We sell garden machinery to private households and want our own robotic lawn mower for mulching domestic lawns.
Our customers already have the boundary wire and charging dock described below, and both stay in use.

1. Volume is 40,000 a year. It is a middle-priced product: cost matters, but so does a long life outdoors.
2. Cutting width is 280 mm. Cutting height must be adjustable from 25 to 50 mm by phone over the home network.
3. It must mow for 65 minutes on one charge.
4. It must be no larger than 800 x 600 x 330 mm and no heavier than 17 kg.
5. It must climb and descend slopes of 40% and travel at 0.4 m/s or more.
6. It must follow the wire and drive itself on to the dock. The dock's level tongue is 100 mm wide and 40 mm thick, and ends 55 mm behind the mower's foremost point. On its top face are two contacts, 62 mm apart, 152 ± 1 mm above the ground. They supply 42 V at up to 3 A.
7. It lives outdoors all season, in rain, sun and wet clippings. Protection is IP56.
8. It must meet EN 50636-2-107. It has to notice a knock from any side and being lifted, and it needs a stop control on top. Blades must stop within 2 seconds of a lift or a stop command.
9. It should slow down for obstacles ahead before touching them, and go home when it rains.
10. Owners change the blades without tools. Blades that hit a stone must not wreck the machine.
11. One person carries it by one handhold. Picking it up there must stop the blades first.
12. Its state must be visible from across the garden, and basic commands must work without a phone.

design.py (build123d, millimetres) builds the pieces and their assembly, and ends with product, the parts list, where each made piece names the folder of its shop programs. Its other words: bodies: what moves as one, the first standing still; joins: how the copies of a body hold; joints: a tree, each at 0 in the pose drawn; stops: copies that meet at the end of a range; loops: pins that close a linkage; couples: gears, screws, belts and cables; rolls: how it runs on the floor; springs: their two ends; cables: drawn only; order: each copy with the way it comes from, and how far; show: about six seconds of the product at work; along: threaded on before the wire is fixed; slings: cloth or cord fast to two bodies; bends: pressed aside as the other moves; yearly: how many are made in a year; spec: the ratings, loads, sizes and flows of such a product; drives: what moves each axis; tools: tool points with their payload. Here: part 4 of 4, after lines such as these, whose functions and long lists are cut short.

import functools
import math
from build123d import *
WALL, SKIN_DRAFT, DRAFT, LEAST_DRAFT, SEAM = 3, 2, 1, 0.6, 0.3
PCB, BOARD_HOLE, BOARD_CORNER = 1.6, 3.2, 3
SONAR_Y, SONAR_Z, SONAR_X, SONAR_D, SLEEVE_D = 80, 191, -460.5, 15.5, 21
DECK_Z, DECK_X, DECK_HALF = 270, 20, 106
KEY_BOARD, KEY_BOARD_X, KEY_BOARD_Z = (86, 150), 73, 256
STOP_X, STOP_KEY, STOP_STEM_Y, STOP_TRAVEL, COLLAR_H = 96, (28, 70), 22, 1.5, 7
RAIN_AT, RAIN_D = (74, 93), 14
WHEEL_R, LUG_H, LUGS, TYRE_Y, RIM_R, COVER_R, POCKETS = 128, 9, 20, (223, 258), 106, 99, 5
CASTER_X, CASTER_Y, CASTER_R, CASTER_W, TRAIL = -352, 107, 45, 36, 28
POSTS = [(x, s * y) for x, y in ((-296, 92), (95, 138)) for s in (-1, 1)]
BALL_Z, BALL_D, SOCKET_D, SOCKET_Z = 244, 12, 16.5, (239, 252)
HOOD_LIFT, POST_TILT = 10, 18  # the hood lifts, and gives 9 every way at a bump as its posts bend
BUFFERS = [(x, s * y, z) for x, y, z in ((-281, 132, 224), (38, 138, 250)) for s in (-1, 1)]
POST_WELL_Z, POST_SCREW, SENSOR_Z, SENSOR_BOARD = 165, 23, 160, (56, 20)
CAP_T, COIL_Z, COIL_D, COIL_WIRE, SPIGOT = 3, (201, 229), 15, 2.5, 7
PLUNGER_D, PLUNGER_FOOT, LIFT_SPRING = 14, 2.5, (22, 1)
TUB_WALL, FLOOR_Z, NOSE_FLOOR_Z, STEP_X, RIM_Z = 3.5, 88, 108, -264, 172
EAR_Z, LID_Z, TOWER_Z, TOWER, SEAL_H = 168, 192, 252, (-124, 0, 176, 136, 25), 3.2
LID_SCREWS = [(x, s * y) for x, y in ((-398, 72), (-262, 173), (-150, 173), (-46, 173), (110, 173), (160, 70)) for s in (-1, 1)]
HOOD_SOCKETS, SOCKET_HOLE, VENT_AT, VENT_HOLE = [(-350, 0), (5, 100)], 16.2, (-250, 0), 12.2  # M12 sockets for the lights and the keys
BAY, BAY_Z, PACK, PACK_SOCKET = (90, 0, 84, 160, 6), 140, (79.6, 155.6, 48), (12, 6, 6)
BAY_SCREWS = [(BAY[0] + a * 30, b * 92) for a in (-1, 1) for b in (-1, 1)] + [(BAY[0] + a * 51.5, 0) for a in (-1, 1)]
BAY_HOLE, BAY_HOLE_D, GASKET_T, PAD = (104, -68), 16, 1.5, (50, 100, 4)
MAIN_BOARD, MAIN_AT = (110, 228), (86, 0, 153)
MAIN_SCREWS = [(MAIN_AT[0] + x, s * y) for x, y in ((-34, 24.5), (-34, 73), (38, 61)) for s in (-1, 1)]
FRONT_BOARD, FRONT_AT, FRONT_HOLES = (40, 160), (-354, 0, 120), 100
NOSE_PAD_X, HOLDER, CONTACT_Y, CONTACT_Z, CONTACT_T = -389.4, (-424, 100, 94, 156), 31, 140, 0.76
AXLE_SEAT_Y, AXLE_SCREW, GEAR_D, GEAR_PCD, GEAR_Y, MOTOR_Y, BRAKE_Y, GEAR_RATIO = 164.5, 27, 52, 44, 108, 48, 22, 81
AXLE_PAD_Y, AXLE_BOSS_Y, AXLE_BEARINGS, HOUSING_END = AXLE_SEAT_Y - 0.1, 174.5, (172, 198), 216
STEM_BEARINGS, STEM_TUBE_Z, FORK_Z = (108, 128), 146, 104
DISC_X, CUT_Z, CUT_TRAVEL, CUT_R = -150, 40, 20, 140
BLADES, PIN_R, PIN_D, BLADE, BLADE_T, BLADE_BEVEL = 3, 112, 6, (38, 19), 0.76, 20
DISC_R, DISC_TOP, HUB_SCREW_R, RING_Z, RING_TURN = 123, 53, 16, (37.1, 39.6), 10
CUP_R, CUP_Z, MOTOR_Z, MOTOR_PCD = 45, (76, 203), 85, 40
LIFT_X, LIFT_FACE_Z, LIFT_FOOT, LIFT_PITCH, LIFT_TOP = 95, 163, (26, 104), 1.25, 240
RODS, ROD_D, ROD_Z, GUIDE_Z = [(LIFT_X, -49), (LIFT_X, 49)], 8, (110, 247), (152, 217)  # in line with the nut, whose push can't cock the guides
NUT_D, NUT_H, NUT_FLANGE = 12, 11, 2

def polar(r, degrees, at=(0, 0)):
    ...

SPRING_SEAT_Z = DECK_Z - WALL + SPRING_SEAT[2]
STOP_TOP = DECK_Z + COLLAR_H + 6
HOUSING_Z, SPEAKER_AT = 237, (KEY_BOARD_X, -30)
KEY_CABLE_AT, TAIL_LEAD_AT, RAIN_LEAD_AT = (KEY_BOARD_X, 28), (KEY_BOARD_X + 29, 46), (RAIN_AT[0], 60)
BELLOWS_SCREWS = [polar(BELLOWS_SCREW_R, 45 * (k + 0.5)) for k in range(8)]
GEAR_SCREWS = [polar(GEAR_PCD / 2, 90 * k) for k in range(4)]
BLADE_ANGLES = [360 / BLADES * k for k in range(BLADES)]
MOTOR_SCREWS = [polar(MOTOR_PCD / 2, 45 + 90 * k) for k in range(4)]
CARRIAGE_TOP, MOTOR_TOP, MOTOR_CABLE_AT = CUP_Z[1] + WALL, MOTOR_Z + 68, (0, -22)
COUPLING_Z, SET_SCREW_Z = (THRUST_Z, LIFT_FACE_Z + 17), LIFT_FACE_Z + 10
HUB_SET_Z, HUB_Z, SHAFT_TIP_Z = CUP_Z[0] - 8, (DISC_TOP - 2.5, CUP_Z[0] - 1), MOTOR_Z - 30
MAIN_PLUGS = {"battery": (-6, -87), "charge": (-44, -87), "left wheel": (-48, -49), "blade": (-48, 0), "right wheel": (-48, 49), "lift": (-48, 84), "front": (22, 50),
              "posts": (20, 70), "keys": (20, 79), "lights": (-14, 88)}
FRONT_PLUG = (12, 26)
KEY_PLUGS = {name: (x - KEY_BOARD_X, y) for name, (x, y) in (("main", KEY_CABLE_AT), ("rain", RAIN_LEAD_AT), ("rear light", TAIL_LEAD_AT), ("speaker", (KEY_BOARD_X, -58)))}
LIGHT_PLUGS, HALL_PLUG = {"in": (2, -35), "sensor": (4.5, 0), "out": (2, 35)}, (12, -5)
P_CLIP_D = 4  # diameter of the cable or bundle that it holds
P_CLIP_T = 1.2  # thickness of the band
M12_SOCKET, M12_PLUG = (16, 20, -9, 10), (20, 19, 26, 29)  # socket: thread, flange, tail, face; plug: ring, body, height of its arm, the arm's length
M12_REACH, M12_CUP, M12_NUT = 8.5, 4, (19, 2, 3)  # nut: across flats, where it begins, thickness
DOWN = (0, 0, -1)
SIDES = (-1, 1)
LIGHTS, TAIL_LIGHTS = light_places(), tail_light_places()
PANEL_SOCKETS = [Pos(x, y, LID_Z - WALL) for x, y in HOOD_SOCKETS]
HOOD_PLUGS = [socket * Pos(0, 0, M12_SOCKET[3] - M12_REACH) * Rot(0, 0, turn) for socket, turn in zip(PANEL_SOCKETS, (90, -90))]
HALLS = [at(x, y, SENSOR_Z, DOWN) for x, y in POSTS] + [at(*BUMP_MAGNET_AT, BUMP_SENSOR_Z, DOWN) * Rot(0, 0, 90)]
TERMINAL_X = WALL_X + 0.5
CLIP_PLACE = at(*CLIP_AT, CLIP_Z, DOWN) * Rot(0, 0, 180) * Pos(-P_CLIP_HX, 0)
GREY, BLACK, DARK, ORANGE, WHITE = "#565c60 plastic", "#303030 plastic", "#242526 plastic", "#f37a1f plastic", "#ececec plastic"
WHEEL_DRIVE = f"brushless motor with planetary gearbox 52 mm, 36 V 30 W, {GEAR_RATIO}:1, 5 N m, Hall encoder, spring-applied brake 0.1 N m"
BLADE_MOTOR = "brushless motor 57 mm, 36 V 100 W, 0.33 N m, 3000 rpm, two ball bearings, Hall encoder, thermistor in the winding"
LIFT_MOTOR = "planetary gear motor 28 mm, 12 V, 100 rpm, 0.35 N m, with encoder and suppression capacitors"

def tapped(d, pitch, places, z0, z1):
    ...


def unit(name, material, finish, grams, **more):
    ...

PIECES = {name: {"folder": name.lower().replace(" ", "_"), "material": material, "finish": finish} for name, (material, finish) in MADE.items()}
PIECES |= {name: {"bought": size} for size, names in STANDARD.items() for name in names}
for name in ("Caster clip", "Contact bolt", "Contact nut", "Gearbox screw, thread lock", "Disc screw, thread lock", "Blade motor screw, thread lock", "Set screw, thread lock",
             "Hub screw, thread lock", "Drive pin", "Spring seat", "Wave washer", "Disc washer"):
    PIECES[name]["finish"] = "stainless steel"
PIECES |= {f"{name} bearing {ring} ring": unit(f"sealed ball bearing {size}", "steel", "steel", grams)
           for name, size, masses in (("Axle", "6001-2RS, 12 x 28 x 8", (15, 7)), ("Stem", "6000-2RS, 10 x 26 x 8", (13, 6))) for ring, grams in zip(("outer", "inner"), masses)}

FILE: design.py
PIECES |= {
    "Gearbox case": unit(WHEEL_DRIVE, "steel", "blackened steel", 270, threads=tapped(4, 0.7, GEAR_SCREWS, AXLE_SEAT_Y, AXLE_SEAT_Y - 9)),
    "Gearbox output": unit(WHEEL_DRIVE, "steel", "steel", 260),
    "Wheel motor stator": unit(WHEEL_DRIVE, "steel", "black paint", 450),
    "Wheel motor rotor": unit(WHEEL_DRIVE, "steel", "steel", 100),
    "Blade motor stator": unit(BLADE_MOTOR, "steel", "black paint", 580, threads=tapped(4, 0.7, MOTOR_SCREWS, MOTOR_Z, MOTOR_Z + 9)),
    "Blade motor rotor": unit(BLADE_MOTOR, "steel", "steel", 210, threads=tapped(4, 0.7, [(0, 0)], SHAFT_TIP_Z, SHAFT_TIP_Z + 9)),
    "Lift motor case": unit(LIFT_MOTOR, "steel", "zinc steel", 150, threads=tapped(3, 0.5, [(0, -11), (0, 11)], 0, -6)),
    "Lift motor shaft": unit(LIFT_MOTOR, "steel", "steel", 6),
    "Battery": unit("lithium-ion battery pack 36 V 2.3 Ah 83 Wh, ten cells 18650, with protection board and thermistor", "ABS", "black plastic", 800),
    "Ultrasonic sensor": unit("ultrasonic distance sensor 15.5 mm, 48 kHz, 5 V, one-wire bus, sealed, with lead", "aluminium", BLACK, 12),
    "Rain sensor": unit("rain sensor with two electrodes, 14 mm, with lead", "PA6", BLACK, 6),
    "Loudspeaker": unit("waterproof loudspeaker with polyester cone, 36 mm, 8 ohm, 1 W, with lead", "steel", "zinc steel", 9),
    "Vent": unit("pressure vent M12 x 1.5 with PTFE membrane", "PA6", BLACK, 2, threads=[{"male": True, "d": 12, "pitch": 1.5, "from": [0, 0, 0], "to": [0, 0, -10]}]),
    "Ring terminal": unit("tinned cable lug with 4.3 eye for 1 mm2, crimped on the harness", "copper", "tin", 1),
    "Axle lip seal": unit("rotary shaft seal 12 x 30 x 7, type A, nbr", "rubber NBR", "black rubber", 6),
    "Motor lip seal": unit("rotary shaft seal 8 x 22 x 7, type A, nbr", "rubber NBR", "black rubber", 4),
    **{name: unit("bonded seal M4, 4.1 x 7 x 1, nitrile", "stainless steel 304", "stainless steel", 0.15) for name in ("Gearbox screw seal", "Motor screw seal")},
    "Motor grommet": unit("rubber grommet for a 20 mm hole, 20 x 15, 1.5 mm panel", "rubber", "black rubber", 1.9, flexible=True),
    "Key cable grommet": unit("rubber grommet, blind, for a 20 mm hole, 20 x 15, 1.5 mm panel", "rubber", "black rubber", 2.09, flexible=True),
    **{f"{name} lead grommet": unit("rubber grommet, blind, for a 12 mm hole, 12 x 8, 1.5 mm panel", "rubber", "black rubber", 0.96, flexible=True) for name in ("Light", "Rain")},
    "Cable clip": unit("nylon P-clip 4 mm, 10 wide, M4, black", "PA6", "black plastic", 0.55, flexible=True),
    "Shaft circlip": unit("shaft circlip DIN 471 12 x 1, groove 11.5 x 1.1", "spring steel", "zinc steel", 0.5, flexible=True),
    "Stem circlip": unit("shaft circlip DIN 471 10 x 1, groove 9.6 x 1.1", "spring steel", "zinc steel", 0.4, flexible=True)}
PIECES["Lead screw"]["threads"] = [{"male": True, "d": 8, "pitch": LIFT_PITCH, "from": [0, 0, COUPLING_Z[1] + 2.5], "to": [0, 0, LIFT_TOP]}]
PIECES["Lead screw"]["threads"] += [{"male": False, "d": 4, "pitch": 0.7, "from": [7, 0, SET_SCREW_Z], "to": [3, 0, SET_SCREW_Z]}]
for name, pins, rating in (("Light", 4, "250 V, 4 A"), ("Key", 8, "30 V, 2 A")):
    connector, male = f"circular connector M12 A, {pins} pins, panel, rear mount, {rating}", {"male": True, "from": [0, 0, 0]}
    PIECES |= {f"{name} socket": unit(connector, "brass, nickel plated", "nickel", 20, threads=[male | {"d": 16, "pitch": 1.5, "to": [0, 0, M12_SOCKET[3]]}, *tapped(12, 1, [(0, 0)], 1, M12_SOCKET[3])]),
               f"{name} socket nut": unit(connector, "brass, nickel plated", "nickel", 2.8, threads=tapped(16, 1.5, [(0, 0)], M12_NUT[1], sum(M12_NUT[1:]))),
               f"{name} plug": unit(f"circular cable plug M12 A, {pins} pins, angled, {rating}", "PA6", "black plastic", 23, threads=[male | {"d": 12, "pitch": 1, "to": [0, 0, M12_REACH]}])}
PIECES["Lift nut"]["threads"] = tapped(8, LIFT_PITCH, [(0, 0)], -NUT_FLANGE, NUT_H)


def copies(name, first, last=None):
    """Copies 1 to first, or first to last."""
    return [f"{name}-{k}" for k in (range(first, last + 1) if last else range(1, first + 1))]


def one(*names):
    return [f"{name}-1" for name in names]


def put(names, way=(0, 0, 1), travel=60, **more):
    return {"put": [names] if isinstance(names, str) else names, "from": list(way), "travel": travel, **more}


def group(name, first, *steps):
    return {"group": name, "steps": [{"put": [first] if isinstance(first, str) else first}, *steps]}


UP, FORWARD, BACK = (0, 0, 1), (-1, 0, 0), (1, 0, 0)
BODIES, JOINS, JOINTS, COUPLES, DRIVES, ORDER = {"chassis": []}, [], [], [], [], [{"put": ["Tub-1"]}]

for k, (s, side) in enumerate(zip(SIDES, ("left", "right")), 1):
    out, inward = (0, s, 0), (0, -s, 0)
    rings = lambda name, n: [f"{name} bearing outer ring-{n}", f"{name} bearing inner ring-{n}"]
    BODIES[f"{side} wheel"] = [f"{name}-{k}" for name in ("Wheel shaft", "Shaft circlip", "Gearbox output", "Drive pin", "Wheel", "Tyre", "Wheel washer", "Wheel nut", "Wheel cover")]
    BODIES[f"{side} wheel"] += copies("Axle bearing inner ring", 2 * k - 1, 2 * k)
    BODIES[f"{side} rotor"] = [f"Wheel motor rotor-{k}"]
    BODIES[f"{side} fork"] = [f"{name}-{k}" for name in ("Caster fork", "Caster stem", "Stem circlip", "Caster pin", "Caster clip")] + copies("Stem bearing inner ring", 2 * k - 1, 2 * k)
    BODIES[f"{side} caster"] = copies("Caster wheel half", 2 * k - 1, 2 * k) + copies("Caster wheel screw", 4 * k - 3, 4 * k)
    JOINS += [[f"Tyre-{k}", f"Wheel-{k}", "overmould"], [f"Wheel cover-{k}", f"Wheel-{k}", "snap"], [f"Axle lip seal-{k}", f"Axle housing-{k}", "press"],
              [f"Caster fork-{k}", f"Caster stem-{k}", "overmould"], [f"Stem cap-{k}", "Tub-1", "press"], [f"Guide rod-{k}", "Tub-1", "press"], [f"Drive pin-{k}", f"Wheel shaft-{k}", "press"],
              [f"Shell insert-{k}", "Top shell-1", "press"], [f"Sensor sleeve-{k}", "Fascia-1", "press"], [f"Ultrasonic sensor-{k}", f"Sensor sleeve-{k}", "press"]]
    # The bearings are a push fit to a light press, as seats and stems scatter; shoulders, collar and circlip locate them
    JOINS += [[f"{name} bearing outer ring-{n}", seat, "press"] for name, seat in (("Axle", f"Axle housing-{k}"), ("Stem", "Tub-1")) for n in (2 * k - 1, 2 * k)]
    JOINS += [[f"{name} bearing inner ring-{n}", f"{shaft}-{k}", "press"] for name, shaft in (("Axle", "Wheel shaft"), ("Stem", "Caster stem")) for n in (2 * k - 1, 2 * k)]
    JOINTS += [{"name": f"{side} wheel", "type": "hinge", "on": "chassis", "moves": f"{side} wheel", "at": [0, s * AXLE_BEARINGS[1], WHEEL_R], "axis": [0, -1, 0]},
               {"name": f"{side} rotor", "type": "hinge", "on": "chassis", "moves": f"{side} rotor", "at": [0, s * GEAR_Y, WHEEL_R], "axis": [0, -1, 0]},
               {"name": f"{side} swivel", "type": "hinge", "on": "chassis", "moves": f"{side} fork", "at": [CASTER_X, s * CASTER_Y, STEM_BEARINGS[0]], "axis": [0, 0, 1]},
               {"name": f"{side} caster", "type": "hinge", "on": f"{side} fork", "moves": f"{side} caster", "at": [CASTER_X + TRAIL, s * CASTER_Y, CASTER_R], "axis": [0, -1, 0]}]
    COUPLES.append({"follows": f"{side} rotor", "drive": f"{side} wheel", "ratio": GEAR_RATIO, "between": [f"Wheel motor rotor-{k}", f"Gearbox output-{k}"], "unit": True})
    DRIVES.append({"joint": f"{side} wheel", "by": [f"Wheel motor stator-{k}", f"Wheel motor rotor-{k}"], "rated": 5, "peak": 10, "speed": 228, "brake": True})
    ORDER += [
        # the first bearing is pressed up to the collar on the bench; for the second, the shaft or stem stands on the anvil
        group(f"{side} shaft", f"Wheel shaft-{k}", put(rings("Axle", 2 * k - 1), out, 100)),
        group(f"{side} drive", f"Axle housing-{k}", put(f"@{side} shaft", inward, 100), put(rings("Axle", 2 * k), out, 70),
              put(f"Shaft circlip-{k}", out, 55), put(f"Axle lip seal-{k}", out, 55), put(f"Axle O-ring-{k}", inward, 20),
              put([f"{name}-{k}" for name in ("Gearbox case", "Gearbox output", "Wheel motor stator", "Wheel motor rotor")], inward, 25),
              put(copies("Gearbox screw seal", 4 * k - 3, 4 * k), out), put(copies("Gearbox screw, thread lock", 4 * k - 3, 4 * k), out), put(f"Drive pin-{k}", BACK, 35)),
        put(f"@{side} drive", out, 155), put(copies("Axle housing screw", 4 * k - 3, 4 * k), out),
        group(f"{side} caster", f"Caster stem-{k}", put(f"Caster fork-{k}", DOWN, 20), put(rings("Stem", 2 * k - 1), UP, 40)),
        put(f"@{side} caster", DOWN, 60), put(rings("Stem", 2 * k), UP, 50), put(f"Stem circlip-{k}", UP, 40), put(f"Stem cap-{k}", UP, 40),
        group(f"{side} caster wheel", f"Caster wheel half-{2 * k - 1}", put(f"Caster wheel half-{2 * k}", (0, 1, 0), 30),
              put(copies("Caster wheel screw", 4 * k - 3, 4 * k - 2), (0, -1, 0), 35), put(copies("Caster wheel screw", 4 * k - 1, 4 * k), (0, 1, 0), 35)),
        put(f"@{side} caster wheel", DOWN, 70), put(f"Caster pin-{k}", out), put(f"Caster clip-{k}", DOWN, 20)]

BODIES["lead screw"] = one("Lead screw", "Lift motor shaft", "Set screw, thread lock")
BODIES["cutting unit"] = one("Carriage", "Lift nut", "Motor cup", "Motor lip seal", "Blade motor stator", "Shield", "Motor grommet")
BODIES["cutting unit"] += [c for name in ("Carriage screw", "Blade motor screw, thread lock", "Motor screw seal", "Shield screw") for c in copies(name, 4)]
BODIES["disc"] = one("Blade motor rotor", "Disc hub", "Hub screw, thread lock", "Blade disc", "Clamp ring") + ["Set screw, thread lock-2"] + copies("Disc washer", 3) + copies("Disc screw, thread lock", 3) + copies("Blade pin", BLADES)
BODIES |= {f"blade {k}": [f"Blade-{k}"] for k in range(1, BLADES + 1)}
BODIES["hood"] = (one("Top shell", "Badge", "Left light strip", "Right light strip", "Centre lens", "Fascia", "Ledge trim", "Bumper", "Left arch", "Right arch", "Rear cover",
                      "Rear lens", "Rain sensor", "Display window", "Keypad", "Key board", "Key housing", "Loudspeaker", "Stop spring", "Spring seat",
                      "Key cable grommet", "Light lead grommet", "Rain lead grommet", "Cable clip", "Cable clip screw", "Grip")
                  + [c for name, n in (("Shell insert", 2), ("Fascia screw", 5), ("Sensor sleeve", 2), ("Ultrasonic sensor", 2), ("Light board", 10), ("Light board screw", 20),
                                       ("Bumper screw", 6), ("Arch screw", 4), ("Rear cover screw", 4), ("Key housing screw", 4), ("Post socket", 4), ("Grip screw", 2)) for c in copies(name, n)]
                  + ["Magnet-5", "Vent-2", "Gland nut-2"])
# The four plungers slide each on its own, and one lifted corner is enough to be felt; here they move as one
BODIES["plungers"] = [c for name in ("Post plunger", "Post bending spring", "Magnet") for c in copies(name, len(POSTS))]
BODIES |= {f"post {k}": [ball] for k, ball in enumerate(copies("Post ball", len(POSTS)), 1)}
BODIES["stop key"] = ["Stop key-1"]

# The clamp ring hangs on the three pins' heads; its snaps are the two latches that stop it from turning back.
JOINS += [["Lift nut-1", "Carriage-1", "press"], ["Motor lip seal-1", "Motor cup-1", "press"], ["Clamp ring-1", "Blade disc-1", "snap"],
          ["Badge-1", "Top shell-1", "glue"], *([copy, "Rear cover-1", "glue"] for copy in one("Rear lens", "Rain sensor", "Display window")), ["Loudspeaker-1", "Key housing-1", "glue"],
          ["Magnet-5", "Top shell-1", "glue"], ["Battery pad-1", "Battery-1", "glue"], *([pin, "Blade disc-1", "press"] for pin in copies("Blade pin", BLADES))]
# All five magnets have their south pole down. The bending springs are screwed onto their spigots; the order pushes them on
for k in range(1, len(POSTS) + 1):
    JOINS += [[f"Magnet-{k}", f"Post plunger-{k}", "glue"], [f"Post bending spring-{k}", f"Post plunger-{k}", "press"], [f"Post bending spring-{k}", f"Post ball-{k}", "press"],
              [f"Post socket-{k}", "Top shell-1" if k <= 2 else "Rear cover-1", "press"], [f"Post boot-{k}", f"Post cap-{k}", "press"], [f"Hood buffer-{k}", "Lid-1", "press"]]

JOINTS += [
    {"name": "cutting height", "type": "slide", "on": "chassis", "moves": "cutting unit", "at": [DISC_X + RODS[0][0], 0, CUP_Z[1]], "axis": [0, 0, 1], "range": [-CUT_TRAVEL, CUT_TRAVEL]},
    {"name": "lead screw", "type": "hinge", "on": "chassis", "moves": "lead screw", "at": [DISC_X + LIFT_X, 0, LIFT_FACE_Z], "axis": [0, 0, 1]},
    {"name": "disc", "type": "hinge", "on": "cutting unit", "moves": "disc", "at": [DISC_X, 0, MOTOR_Z], "axis": [0, 0, 1]},
    *({"name": f"blade {k}", "type": "hinge", "on": "disc", "moves": f"blade {k}", "at": [*polar(PIN_R, a, (DISC_X, 0)), CUT_Z], "axis": [0, 0, 1]} for k, a in enumerate(BLADE_ANGLES, 1)),
    {"name": "hood lift", "type": "slide", "on": "chassis", "moves": "plungers", "at": [*POSTS[0], LID_Z], "axis": [0, 0, 1], "range": [0, HOOD_LIFT]},
    # each post's spring bends every way; only the way of a bump from ahead or behind is a joint here
    *({"name": f"bump {k}", "type": "hinge", "on": "plungers", "moves": f"post {k}", "at": [x, y, sum(COIL_Z) / 2], "axis": [0, 1, 0], "range": [-POST_TILT, POST_TILT],
       "flexes": f"Post bending spring-{k}"} for k, (x, y) in enumerate(POSTS, 1)),
    {"name": "hood", "type": "ball", "on": "post 1", "moves": "hood", "at": [*POSTS[0], BALL_Z], "axis": [0, 0, 1], "range": [-POST_TILT - 2, POST_TILT + 2]},
    {"name": "stop key", "type": "slide", "on": "hood", "moves": "stop key", "at": [STOP_X, 0, DECK_Z], "axis": [0, 0, -1], "range": [0, STOP_TRAVEL]}]
COUPLES.append({"follows": "lead screw", "drive": "cutting height", "ratio": -360 / LIFT_PITCH, "between": ["Lead screw-1", "Lift nut-1"]})
DRIVES += [{"joint": "cutting height", "by": ["Lift motor case-1", "Lift motor shaft-1"], "rated": 190, "peak": 230, "speed": 2, "brake": False},
           {"joint": "disc", "by": ["Blade motor stator-1", "Blade motor rotor-1"], "rated": 0.33, "peak": 0.7, "speed": 14400, "brake": False}]

ORDER += [
    put(copies("Guide rod", 2), UP, 50),
    group("lift drive", "Lift bracket-1", put(one("Lift motor case", "Lift motor shaft"), DOWN, 80), put(copies("Lift motor screw, thread lock", 2), UP, 20), put("Lead screw-1", UP, 20), put("Set screw, thread lock-1", BACK, 12)),
    group("carriage", "Carriage-1", put("Lift nut-1", DOWN, 20), put("Motor grommet-1", UP, 20)),
    # the lift drive is screwed into its nut on the bench, and all goes down the rods as one
    group("cutting unit", "Motor cup-1", put("Motor lip seal-1", DOWN, 20), put(one("Blade motor stator", "Blade motor rotor"), UP, 160),
          put(copies("Motor screw seal", 4), DOWN, 40), put(copies("Blade motor screw, thread lock", 4), DOWN, 40),
          put("@carriage", UP, 60), put(copies("Carriage screw", 4), UP, 50), put("@lift drive", DOWN, 45)),
    put("@cutting unit", UP, 200), put(copies("Lift bracket screw", 2), UP, 130),
    put("Bellows-1", DOWN, 90), put("Bellows ring-1", DOWN, 90), put(copies("Bellows screw", len(BELLOWS_SCREWS)), DOWN, 80), put("Disc hub-1", DOWN, 25), put("Hub screw, thread lock-1", DOWN, 20),
    put("Set screw, thread lock-2", BACK, 12), put("Shield-1", DOWN, 40), put(copies("Shield screw", 4), DOWN, 30),
    group("contact holder", "Contact holder-1", put(copies("Holder O-ring", 2), BACK, 10), put(copies("Bolt O-ring", 2), FORWARD, 10)),
    put("@contact holder", FORWARD, 30), put(copies("Charging contact", 2), FORWARD, 30), put(copies("Contact bolt", 2), FORWARD, 90),
    put(copies("Wave washer", 2), BACK, 20), put(copies("Ring terminal", 2), BACK, 20), put(copies("Contact nut", 2), BACK, 20),
    put("Front board-1", BACK, 20, path=[[0, 0, 4], [30, 0, 4], [30, 0, 80]]), put(copies("Front board screw", 2), UP, 70), put("Main board-1", UP, 40), put(copies("Main board screw", len(MAIN_SCREWS)), UP, 40),
    group("battery", "Battery cover-1", put("Battery gasket-1", UP, 20), put("Battery-1", UP, 20), put("Battery pad-1", UP, 10)), put("@battery", DOWN, 70),
    put(copies("Battery cover screw", len(BAY_SCREWS)), DOWN, 30),
    *(group(f"plunger {k}", f"Post plunger-{k}", put(f"Magnet-{k}", DOWN, 10)) for k in range(1, 5)),
    group("lid", "Lid-1", put("Lid seal-1", DOWN, 30), put(one("Light socket", "Key socket"), DOWN, 30), put(one("Light socket nut", "Key socket nut"), UP, 20),
          put("Vent-1", UP, 20), put("Gland nut-1", DOWN, 30), put(copies("Hood buffer", len(BUFFERS)), UP, 25),
          put([*copies("Hall board", 4), "Bump board-1"], DOWN, 90), put(copies("Hall board screw", 10), DOWN, 90),
          *(put(f"@plunger {k}", UP, 40) for k in range(1, 5)), put(copies("Post lift spring", 4), UP, 50), put(copies("Post O-ring", 4), UP, 30),
          put(copies("Post cap", 4), UP, 40), put(copies("Post cap screw", 8), UP, 30), put(copies("Post bending spring", 4), UP, 20), put(copies("Post ball", 4), UP, 20),
          put(copies("Post boot", 4), UP, 60)),
    put("@lid", UP, 100), put(copies("Lid screw", len(LID_SCREWS)), UP, 30)]
for k, s in enumerate(SIDES, 1):
    ORDER += [group(f"wheel {k}", f"Wheel-{k}", put(f"Tyre-{k}", (0, s, 0), 50)), put(f"@wheel {k}", (0, s, 0), 45), put(f"Wheel washer-{k}", (0, s, 0), 25),
              put(f"Wheel nut-{k}", (0, s, 0), 25), put(f"Wheel cover-{k}", (0, s, 0), 30)]
ORDER += [
    group("fascia", "Fascia-1", put(copies("Sensor sleeve", 2), BACK, 50), put(copies("Ultrasonic sensor", 2), BACK, 50), put(copies("Light board", 8), UP, 25),
          put(copies("Light board screw", 3, 14), UP, 25), put(copies("Light board screw", 2) + copies("Light board screw", 15, 16), LIGHTS[0].z_axis.direction, 25)),
    group("key housing", "Key housing-1", put("Loudspeaker-1", UP, 30), put(one("Key cable grommet", "Light lead grommet", "Rain lead grommet"), DOWN, 10),
          put("Vent-2", DOWN, 20), put("Gland nut-2", UP, 30)),
    group("rear cover", "Rear cover-1", put("Rear lens-1", DOWN, 170), put(copies("Light board", 9, 10), DOWN, 160), put(copies("Light board screw", 17, 20), DOWN, 160), put("Rain sensor-1", UP, 25),
          put(one("Display window", "Stop key"), DOWN, 50), put("Stop spring-1", DOWN, 50), put("Spring seat-1", DOWN, 50), put("Keypad-1", DOWN, 50), put("Key board-1", DOWN, 50), put("@key housing", DOWN, 50),
          put(copies("Key housing screw", 4), DOWN, 50), put(copies("Post socket", 3, 4), DOWN, 40)),
    group("hood", "Top shell-1", put("Badge-1", UP, 20), put(copies("Shell insert", 2), UP, 20), put(["Magnet-5", *copies("Post socket", 2)], DOWN, 40),
          put("Cable clip-1", DOWN, 40), put("Cable clip screw-1", DOWN, 40),
          put("Centre lens-1", DOWN, 110), put("Left light strip-1", DOWN, 110), put("Right light strip-1", DOWN, 110), put("@fascia", DOWN, 110), put(copies("Fascia screw", 5), DOWN, 60),
          put("@rear cover", DOWN, 20, path=[[0, 0, -1], [40, 0, -1]]), put(copies("Rear cover screw", 4), DOWN, 40),
          put("Left arch-1", DOWN, 230), put("Right arch-1", DOWN, 230), put(copies("Arch screw", 4), DOWN, 60),
          put("Ledge trim-1", DOWN, 20, path=[[-10, 0, -1], [-330, 0, -17]]), put("Bumper-1", DOWN, 20, path=[[0, 0, -10], [-380, 0, -29]]), put(copies("Bumper screw", 6), DOWN, 50)),
    put(one("Light plug", "Key plug"), UP, 20), put("@hood", UP, 230), put("Grip-1", DOWN, 130), put(copies("Grip screw", 2), DOWN, 130),
    group("disc", "Blade disc-1", put(copies("Blade pin", BLADES), UP, 25)), put("@disc", DOWN, 30), put(copies("Disc washer", 3), DOWN, 25), put(copies("Disc screw, thread lock", 3), DOWN, 25),
    put(copies("Blade", BLADES), DOWN, 15),
    put("Clamp ring-1", DOWN, 15, turn={"at": [DISC_X, 0, CUT_Z], "axis": [0, 0, 1], "angle": -RING_TURN})]


def cable(d, finish, *corners):
    """A cable along corners (body, x, y, z), each rounded to a little over three diameters."""
    points, through = [Vector(*c[1:]) for c in corners], []
    ways = [(b - a).normalized() for a, b in zip(points, points[1:])]
    for corner, point, before, after in zip(corners, points, [None, *ways], [*ways, None]):
        stations = [(point, before or after)]
        if before and after:
            half = math.radians(before.get_angle(after) / 2)
            radius = max(3.4 * d, d / math.tan(half))
            reach, cut = radius * math.tan(half), radius * (1 / math.cos(half) - 1)
            stations = [(point - before * reach, before), (point + (after - before).normalized() * cut, (before + after).normalized()), (point + after * reach, after)]
        through += [[corner[0], [round(v, 2) for v in p], [round(v, 3) for v in way]] for p, way in stations]
    return {"d": d, "finish": f"{finish} rubber", "through": through}


def on(body, *points):
    return [(body, *p) for p in points]


def rise(place, plug, z, face=PCB):
    """From a board's plug straight to the level z."""
    x, y, start = (place * Pos(*plug, face)).position
    return (x, y, start), (x, y, z)


def off_pads(place, pads, reach, face=PCB):
    """From a light board's pads straight out of its face."""
    return [tuple((place * Pos(*LIGHT_PLUGS[pads], z)).position) for z in (face, face + reach)]


def from_main(plug, z, pin=0):
    return rise(Pos(MAIN_AT) * Pos(pin, 0), MAIN_PLUGS[plug], z)

def from_keys(plug, z):
    return rise(Pos(KEY_BOARD_X, 0, KEY_BOARD_Z - PCB), KEY_PLUGS[plug], z, 0)


def hall_lead(k, level, *points):
    """From a sensor board into the lid's loom, at its own level there; points without a height lie at that level."""
    start, corner = (tuple((HALLS[k] * Pos(HALL_PLUG[0], HALL_PLUG[1] - reach, PCB + 1.3)).position) for reach in (4, 14))
    z = LOOM_Z - 6.8 + 2.75 * level
    return cable(2.6, "black", *on("chassis", start, corner, *((*p, z)[:3] for p in points), *from_main("posts", z, 3 * level - 6)[::-1]))


def socket_tail(k):
    return tuple((PANEL_SOCKETS[k] * Pos(0, 0, M12_SOCKET[2] - M12_CUP)).position)


def plug_end(k):
    return tuple((HOOD_PLUGS[k] * Pos(M12_PLUG[3], 0, M12_PLUG[2])).position)


# Rails, all on the main board:
#   36 V (30 to 42), 7 A peak: the pack, behind its protection board, a 10 A fuse and the main switch; two 1.5 mm2 wires and the thermistor's wire
#     the main switch is a MOSFET: the first key or the dock turns it on, and the controller holds it; off, the pack gives 10 uA
#   42 V, 3 A charging: the two nose contacts, behind a 4 A fuse, the charge switch and a diode; two 0.75 mm2 wires
#     the controller closes the charge switch only while the pack's voltage and temperature allow it
#   12 V, 2 A: step-down converter, for the gate drivers, the lift motor and the wheel brakes
#   5 V, 2 A: step-down converter; a 1.1 A resettable fuse for lights and ultrasonic sensors, and one for the key deck
#   3.3 V, 0.5 A: regulator, for logic and Hall sensors
# Loads and inputs:
#   wheel motors (2 A peak) and blade motor (6 A peak): a MOSFET bridge with a shunt each; 8 cores carry phases and Hall encoder, two more a wheel motor's brake or the blade motor's thermistor
#     a wheel motor's cable plugs into a socket sunk in its case once the drive is in the tub, as no lead would pass the wall beside the case
#   lift motor: DRV8871, limited to 0.7 A; it finds its zero against the upper stop; 6-core cable with its encoder
#   stop key: it opens two switches on the key board, each with its own core in the 8-core key cable; a broken core or a pulled plug stops the mower too
#   stop chain: the stop key or any lifted post cuts the lift and the wheel brakes' current, shorts the wheel motors and has the controller brake the disc; it latches until the next start
#   blade monitor: a circuit of its own shorts the blade motor if the disc hasn't lost a tenth of its speed 0.2 s after a stop, and after 1.2 s in any case
#   braking resistor: on the main board; it takes the disc's energy when the pack is full
#   tilt sensor: accelerometer and gyro in one chip on the main board; the blades stop at 26 degrees nose up
#   keys, display, loudspeaker, rain sensor, rear lights: key board
#   four post sensors (Hall switches) and the bump sensor (two linear Hall sensors, for x and y): a board and a lead each, all five in one plug
#   boundary wire coils: front board, 5-core cable
#   front lights: a 4-core lead and flat 4-core links feed the eight light boards in a row, and the two ultrasonic sensors; wires and boards are soldered and varnished as one harness
# The lid's leads are one loom with three unlike plugs, long enough to lay the lid beside the tub. The battery's wires and both
# cables to the hood lie in slack loops, so that pack and hood come off far enough to be unplugged.
LOOM_Z, SENSOR_LEAD_Z, HOOD_LOOP_Z, BATTERY_LOOP_Y = 176, 221.5, plug_end(0)[2], -25
LANE, HAIRPIN = MAIN_PLUGS["posts"][1], [(35, 142), (-175, 142), (-175, MAIN_PLUGS["posts"][1])]
CABLES = []
for d, colour, pin in ((3, "red", 4), (1.4, "white", 0), (3, "black", -4)):
    x, z = BAY_HOLE[0] + pin, LOOM_Z + 2 + pin
    plug, bend = from_main("battery", z, pin)
    CABLES.append(cable(d, colour, *on("chassis", (x, BAY_HOLE[1], FLOOR_Z + 1 + PACK[2] + PACK_SOCKET[2]), (x, BAY_HOLE[1], z), (x, BATTERY_LOOP_Y, z), (plug[0], BATTERY_LOOP_Y, z), bend, plug)))
for s, side, colour in zip(SIDES, ("left", "right"), ("red", "black")):
    lug, lane, z = TERMINAL_X + 2.2, MAIN_PLUGS["charge"][1] + 2 * s, 170 - 2 * s
    across_nose = [(-322, 60, CONTACT_Z), (-322, -56, CONTACT_Z)] if s > 0 else []
    CABLES.append(cable(2.4, colour, *on("chassis", (lug, s * (CONTACT_Y + 18), CONTACT_Z), (lug, s * 60, CONTACT_Z), *across_nose, (-255, -58 + 2 * s, CONTACT_Z), (-215, lane, 150),
                                         (-60, lane, z), *from_main("charge", z, -2 * s)[::-1])))
    CABLES.append(cable(6, "black", *on("chassis", *from_main(f"{side} wheel", LOOM_Z), (0, s * (BRAKE_Y + 6), LOOM_Z), (0, s * (BRAKE_Y + 6), WHEEL_R + GEAR_D / 2))))
    sensor = rise(LIGHTS[3 + (s > 0)], LIGHT_PLUGS["sensor"], SENSOR_LEAD_Z)
    CABLES.append(cable(2.6, "black", *on("hood", (SONAR_X + 23, s * SONAR_Y, SONAR_Z), (-408, s * SONAR_Y, SONAR_Z), (-408, s * 70, SENSOR_LEAD_Z), *sensor[::-1])))
motor_x, motor_y = DISC_X + MOTOR_CABLE_AT[0], MOTOR_CABLE_AT[1]
clip_x, clip_y, clip_z = (CLIP_PLACE * Pos(0, 0, P_CLIP_D / 2 + P_CLIP_T)).position
leg_pads, leg_bend = off_pads(LIGHTS[0], "in", 20)
CABLES += [
    cable(6, "black", *on("cutting unit", (motor_x, motor_y, MOTOR_TOP), (motor_x, motor_y, 223), (-112, -58.5, 223)),
          *on("chassis", (-112, -58.5, 165), (-30, -70, 165), (-10, 0, LOOM_Z), *from_main("blade", LOOM_Z)[::-1])),
    cable(3, "black", *on("chassis", (DISC_X + LIFT_X + 12, 0, 101.7), (-24, 0, 101.7), (-24, 12, 165), *from_main("lift", 165)[::-1])),
    cable(4.5, "grey", *on("chassis", *from_main("front", LOOM_Z), (60, 62, LOOM_Z), (-40, 62, LOOM_Z), (-225, 62, 150), *rise(Pos(FRONT_AT), FRONT_PLUG, 150)[::-1])),
    # the lid's loom
    cable(4, "black", *on("chassis", socket_tail(0), (*HOOD_SOCKETS[0], 160), (-262, 45, 160), (-215, 88, 160), (-70, 88, 160), (-30, 88, LOOM_Z), *from_main("lights", LOOM_Z)[::-1])),
    cable(5, "black", *on("chassis", socket_tail(1), (*HOOD_SOCKETS[1], 158.5), (-60, 128, 158.5), (-150, 128, 160), (-150, 79, LOOM_Z), *from_main("keys", LOOM_Z)[::-1])),
    hall_lead(0, 1, (-245, -73, 157), (-245, -40), (-245, LANE)),
    hall_lead(1, 0, (-250, 111, 157), (-235, 95), (-215, LANE)),
    hall_lead(2, 3, (138, -119, 157), (138, -108), (138, 114), (60, 114), *HAIRPIN),
    hall_lead(3, 2, (58, 157, 157), *HAIRPIN),
    hall_lead(4, 4, (-163, 58.5, 237), (-163, 58.5), (-135, LANE)),
    # the hood's cables
    cable(4, "black", *on("chassis", plug_end(0), (HOOD_SOCKETS[0][0], 55, HOOD_LOOP_Z), (clip_x, 55, HOOD_LOOP_Z)),
          *on("hood", (clip_x, -90, HOOD_LOOP_Z), (clip_x, clip_y + 25, clip_z), (clip_x, leg_bend[1], clip_z), leg_bend, leg_pads)),
    *(cable(1.2, "grey", *on("hood", *off_pads(a, "out", 9 if a is LIGHTS[0] else 6.5), *off_pads(b, "in", 9 if b is LIGHTS[-1] else 6.5)[::-1])) for a, b in zip(LIGHTS, LIGHTS[1:])),
    cable(5, "black", *on("chassis", plug_end(1), (HOOD_SOCKETS[1][0], -75, HOOD_LOOP_Z)), *on("hood", (KEY_CABLE_AT[0], -75, HOOD_LOOP_Z), *from_keys("main", HOOD_LOOP_Z)[::-1])),
    cable(2.6, "black", *on("hood", (*RAIN_AT, DECK_Z - WALL), (*RAIN_AT, 225), *from_keys("rain", 225)[::-1])),
    cable(2.6, "black", *on("hood", *rise(TAIL_LIGHTS[0], LIGHT_PLUGS["in"], 218, 0), *from_keys("rear light", 218)[::-1])),
    cable(1.2, "grey", *on("hood", *off_pads(TAIL_LIGHTS[0], "out", -5, 0), *off_pads(TAIL_LIGHTS[1], "in", -5, 0)[::-1])),
    *(cable(1.2, colour, *on("hood", *((x + s, y, z) for x, y, z in ((SPEAKER_AT[0], SPEAKER_AT[1] - 8, HOUSING_Z + 7), *from_keys("speaker", HOUSING_Z + 7)[::-1]))))
      for s, colour in zip(SIDES, ("red", "black")))]

product = {
    "name": "Robotic lawn mower", "yearly": 40000, "pieces": PIECES, "bodies": BODIES, "joins": JOINS, "joints": JOINTS, "couples": COUPLES, "drives": DRIVES,
    "stops": [{"joint": "hood lift", "at": 0, "between": ["Post plunger-1", "Lid-1"]}, {"joint": "hood lift", "at": HOOD_LIFT, "between": ["Post plunger-1", "Post cap-1"]},
              {"joint": "cutting height", "at": -CUT_TRAVEL, "between": ["Carriage-1", "Tub-1"]}, {"joint": "cutting height", "at": CUT_TRAVEL, "between": ["Carriage-1", "Lid-1"]},
              {"joint": "stop key", "at": 0, "between": ["Stop key-1", "Rear cover-1"]}, {"joint": "stop key", "at": STOP_TRAVEL, "between": ["Stop key-1", "Spring seat-1"]}],
    "springs": [*({"copy": f"Post lift spring-{k}", "from": ["plungers", [x, y, POST_WELL_Z + PLUNGER_FOOT]], "to": ["chassis", [x, y, LID_Z]]} for k, (x, y) in enumerate(POSTS, 1)),
                *({"copy": f"Post bending spring-{k}", "from": ["plungers", [x, y, COIL_Z[0]]], "to": [f"post {k}", [x, y, COIL_Z[1]]]} for k, (x, y) in enumerate(POSTS, 1)),
                {"copy": "Stop spring-1", "from": ["hood", [STOP_X, 0, SPRING_SEAT_Z]], "to": ["stop key", [STOP_X, 0, STOP_TOP - 2]]}],
    # bellows and boots are rubber sleeves that fold, and end no travel
    "slings": [["Bellows-1", "chassis", "cutting unit"], *([f"Post boot-{k}", "chassis", f"post {k}"] for k in range(1, len(POSTS) + 1))],
    "loops": [{"type": "ball", "between": [f"post {k}", "hood"], "at": [x, y, BALL_Z], "axis": [0, 0, 1]} for k, (x, y) in enumerate(POSTS[1:], 2)],
    "bends": [["Keypad-1", "Stop key-1"], *([buffer, "Top shell-1" if k < 2 else "Rear cover-1"] for k, buffer in enumerate(copies("Hood buffer", len(BUFFERS))))],
    "rolls": {"along": [-1, 0, 0], "wheels": [["left wheel", "Tyre-1"], ["right wheel", "Tyre-2"], ["left caster", "Caster wheel half-1", "Caster wheel half-2"],
                                              ["right caster", "Caster wheel half-3", "Caster wheel half-4"]]},
    "tools": [{"on": "Blade disc-1", "at": [DISC_X, 0, CUT_Z + 10], "payload_kg": 0}],
    "cables": CABLES, "order": ORDER,
    "show": [{"move": {"cutting height": -CUT_TRAVEL, "disc": 720}, "seconds": 1}, {"light": True, "seconds": 0.2}, {"move": {"roll": 600, "disc": 3600}, "seconds": 2.2, "steady": True},
             {"move": {"bump 1": POST_TILT - 1, "disc": 3960}, "seconds": 0.3},
             {"move": {"roll": 300, "bump 1": 0, "disc": 5400, "left swivel": 180, "right swivel": -180, "cutting height": CUT_TRAVEL}, "seconds": 1.6},
             {"move": {"hood lift": HOOD_LIFT, "disc": 5490}, "seconds": 0.4}, {"move": {"hood lift": 0, "stop key": STOP_TRAVEL}, "seconds": 0.4}],
    "spec": {"size": [705, 525, 291], "grams": 15000, "volts": 36, "watts": 77, "run_hours": 1.08, "ip": 56, "use": "outdoor, vehicle", "rpm": 2400}}
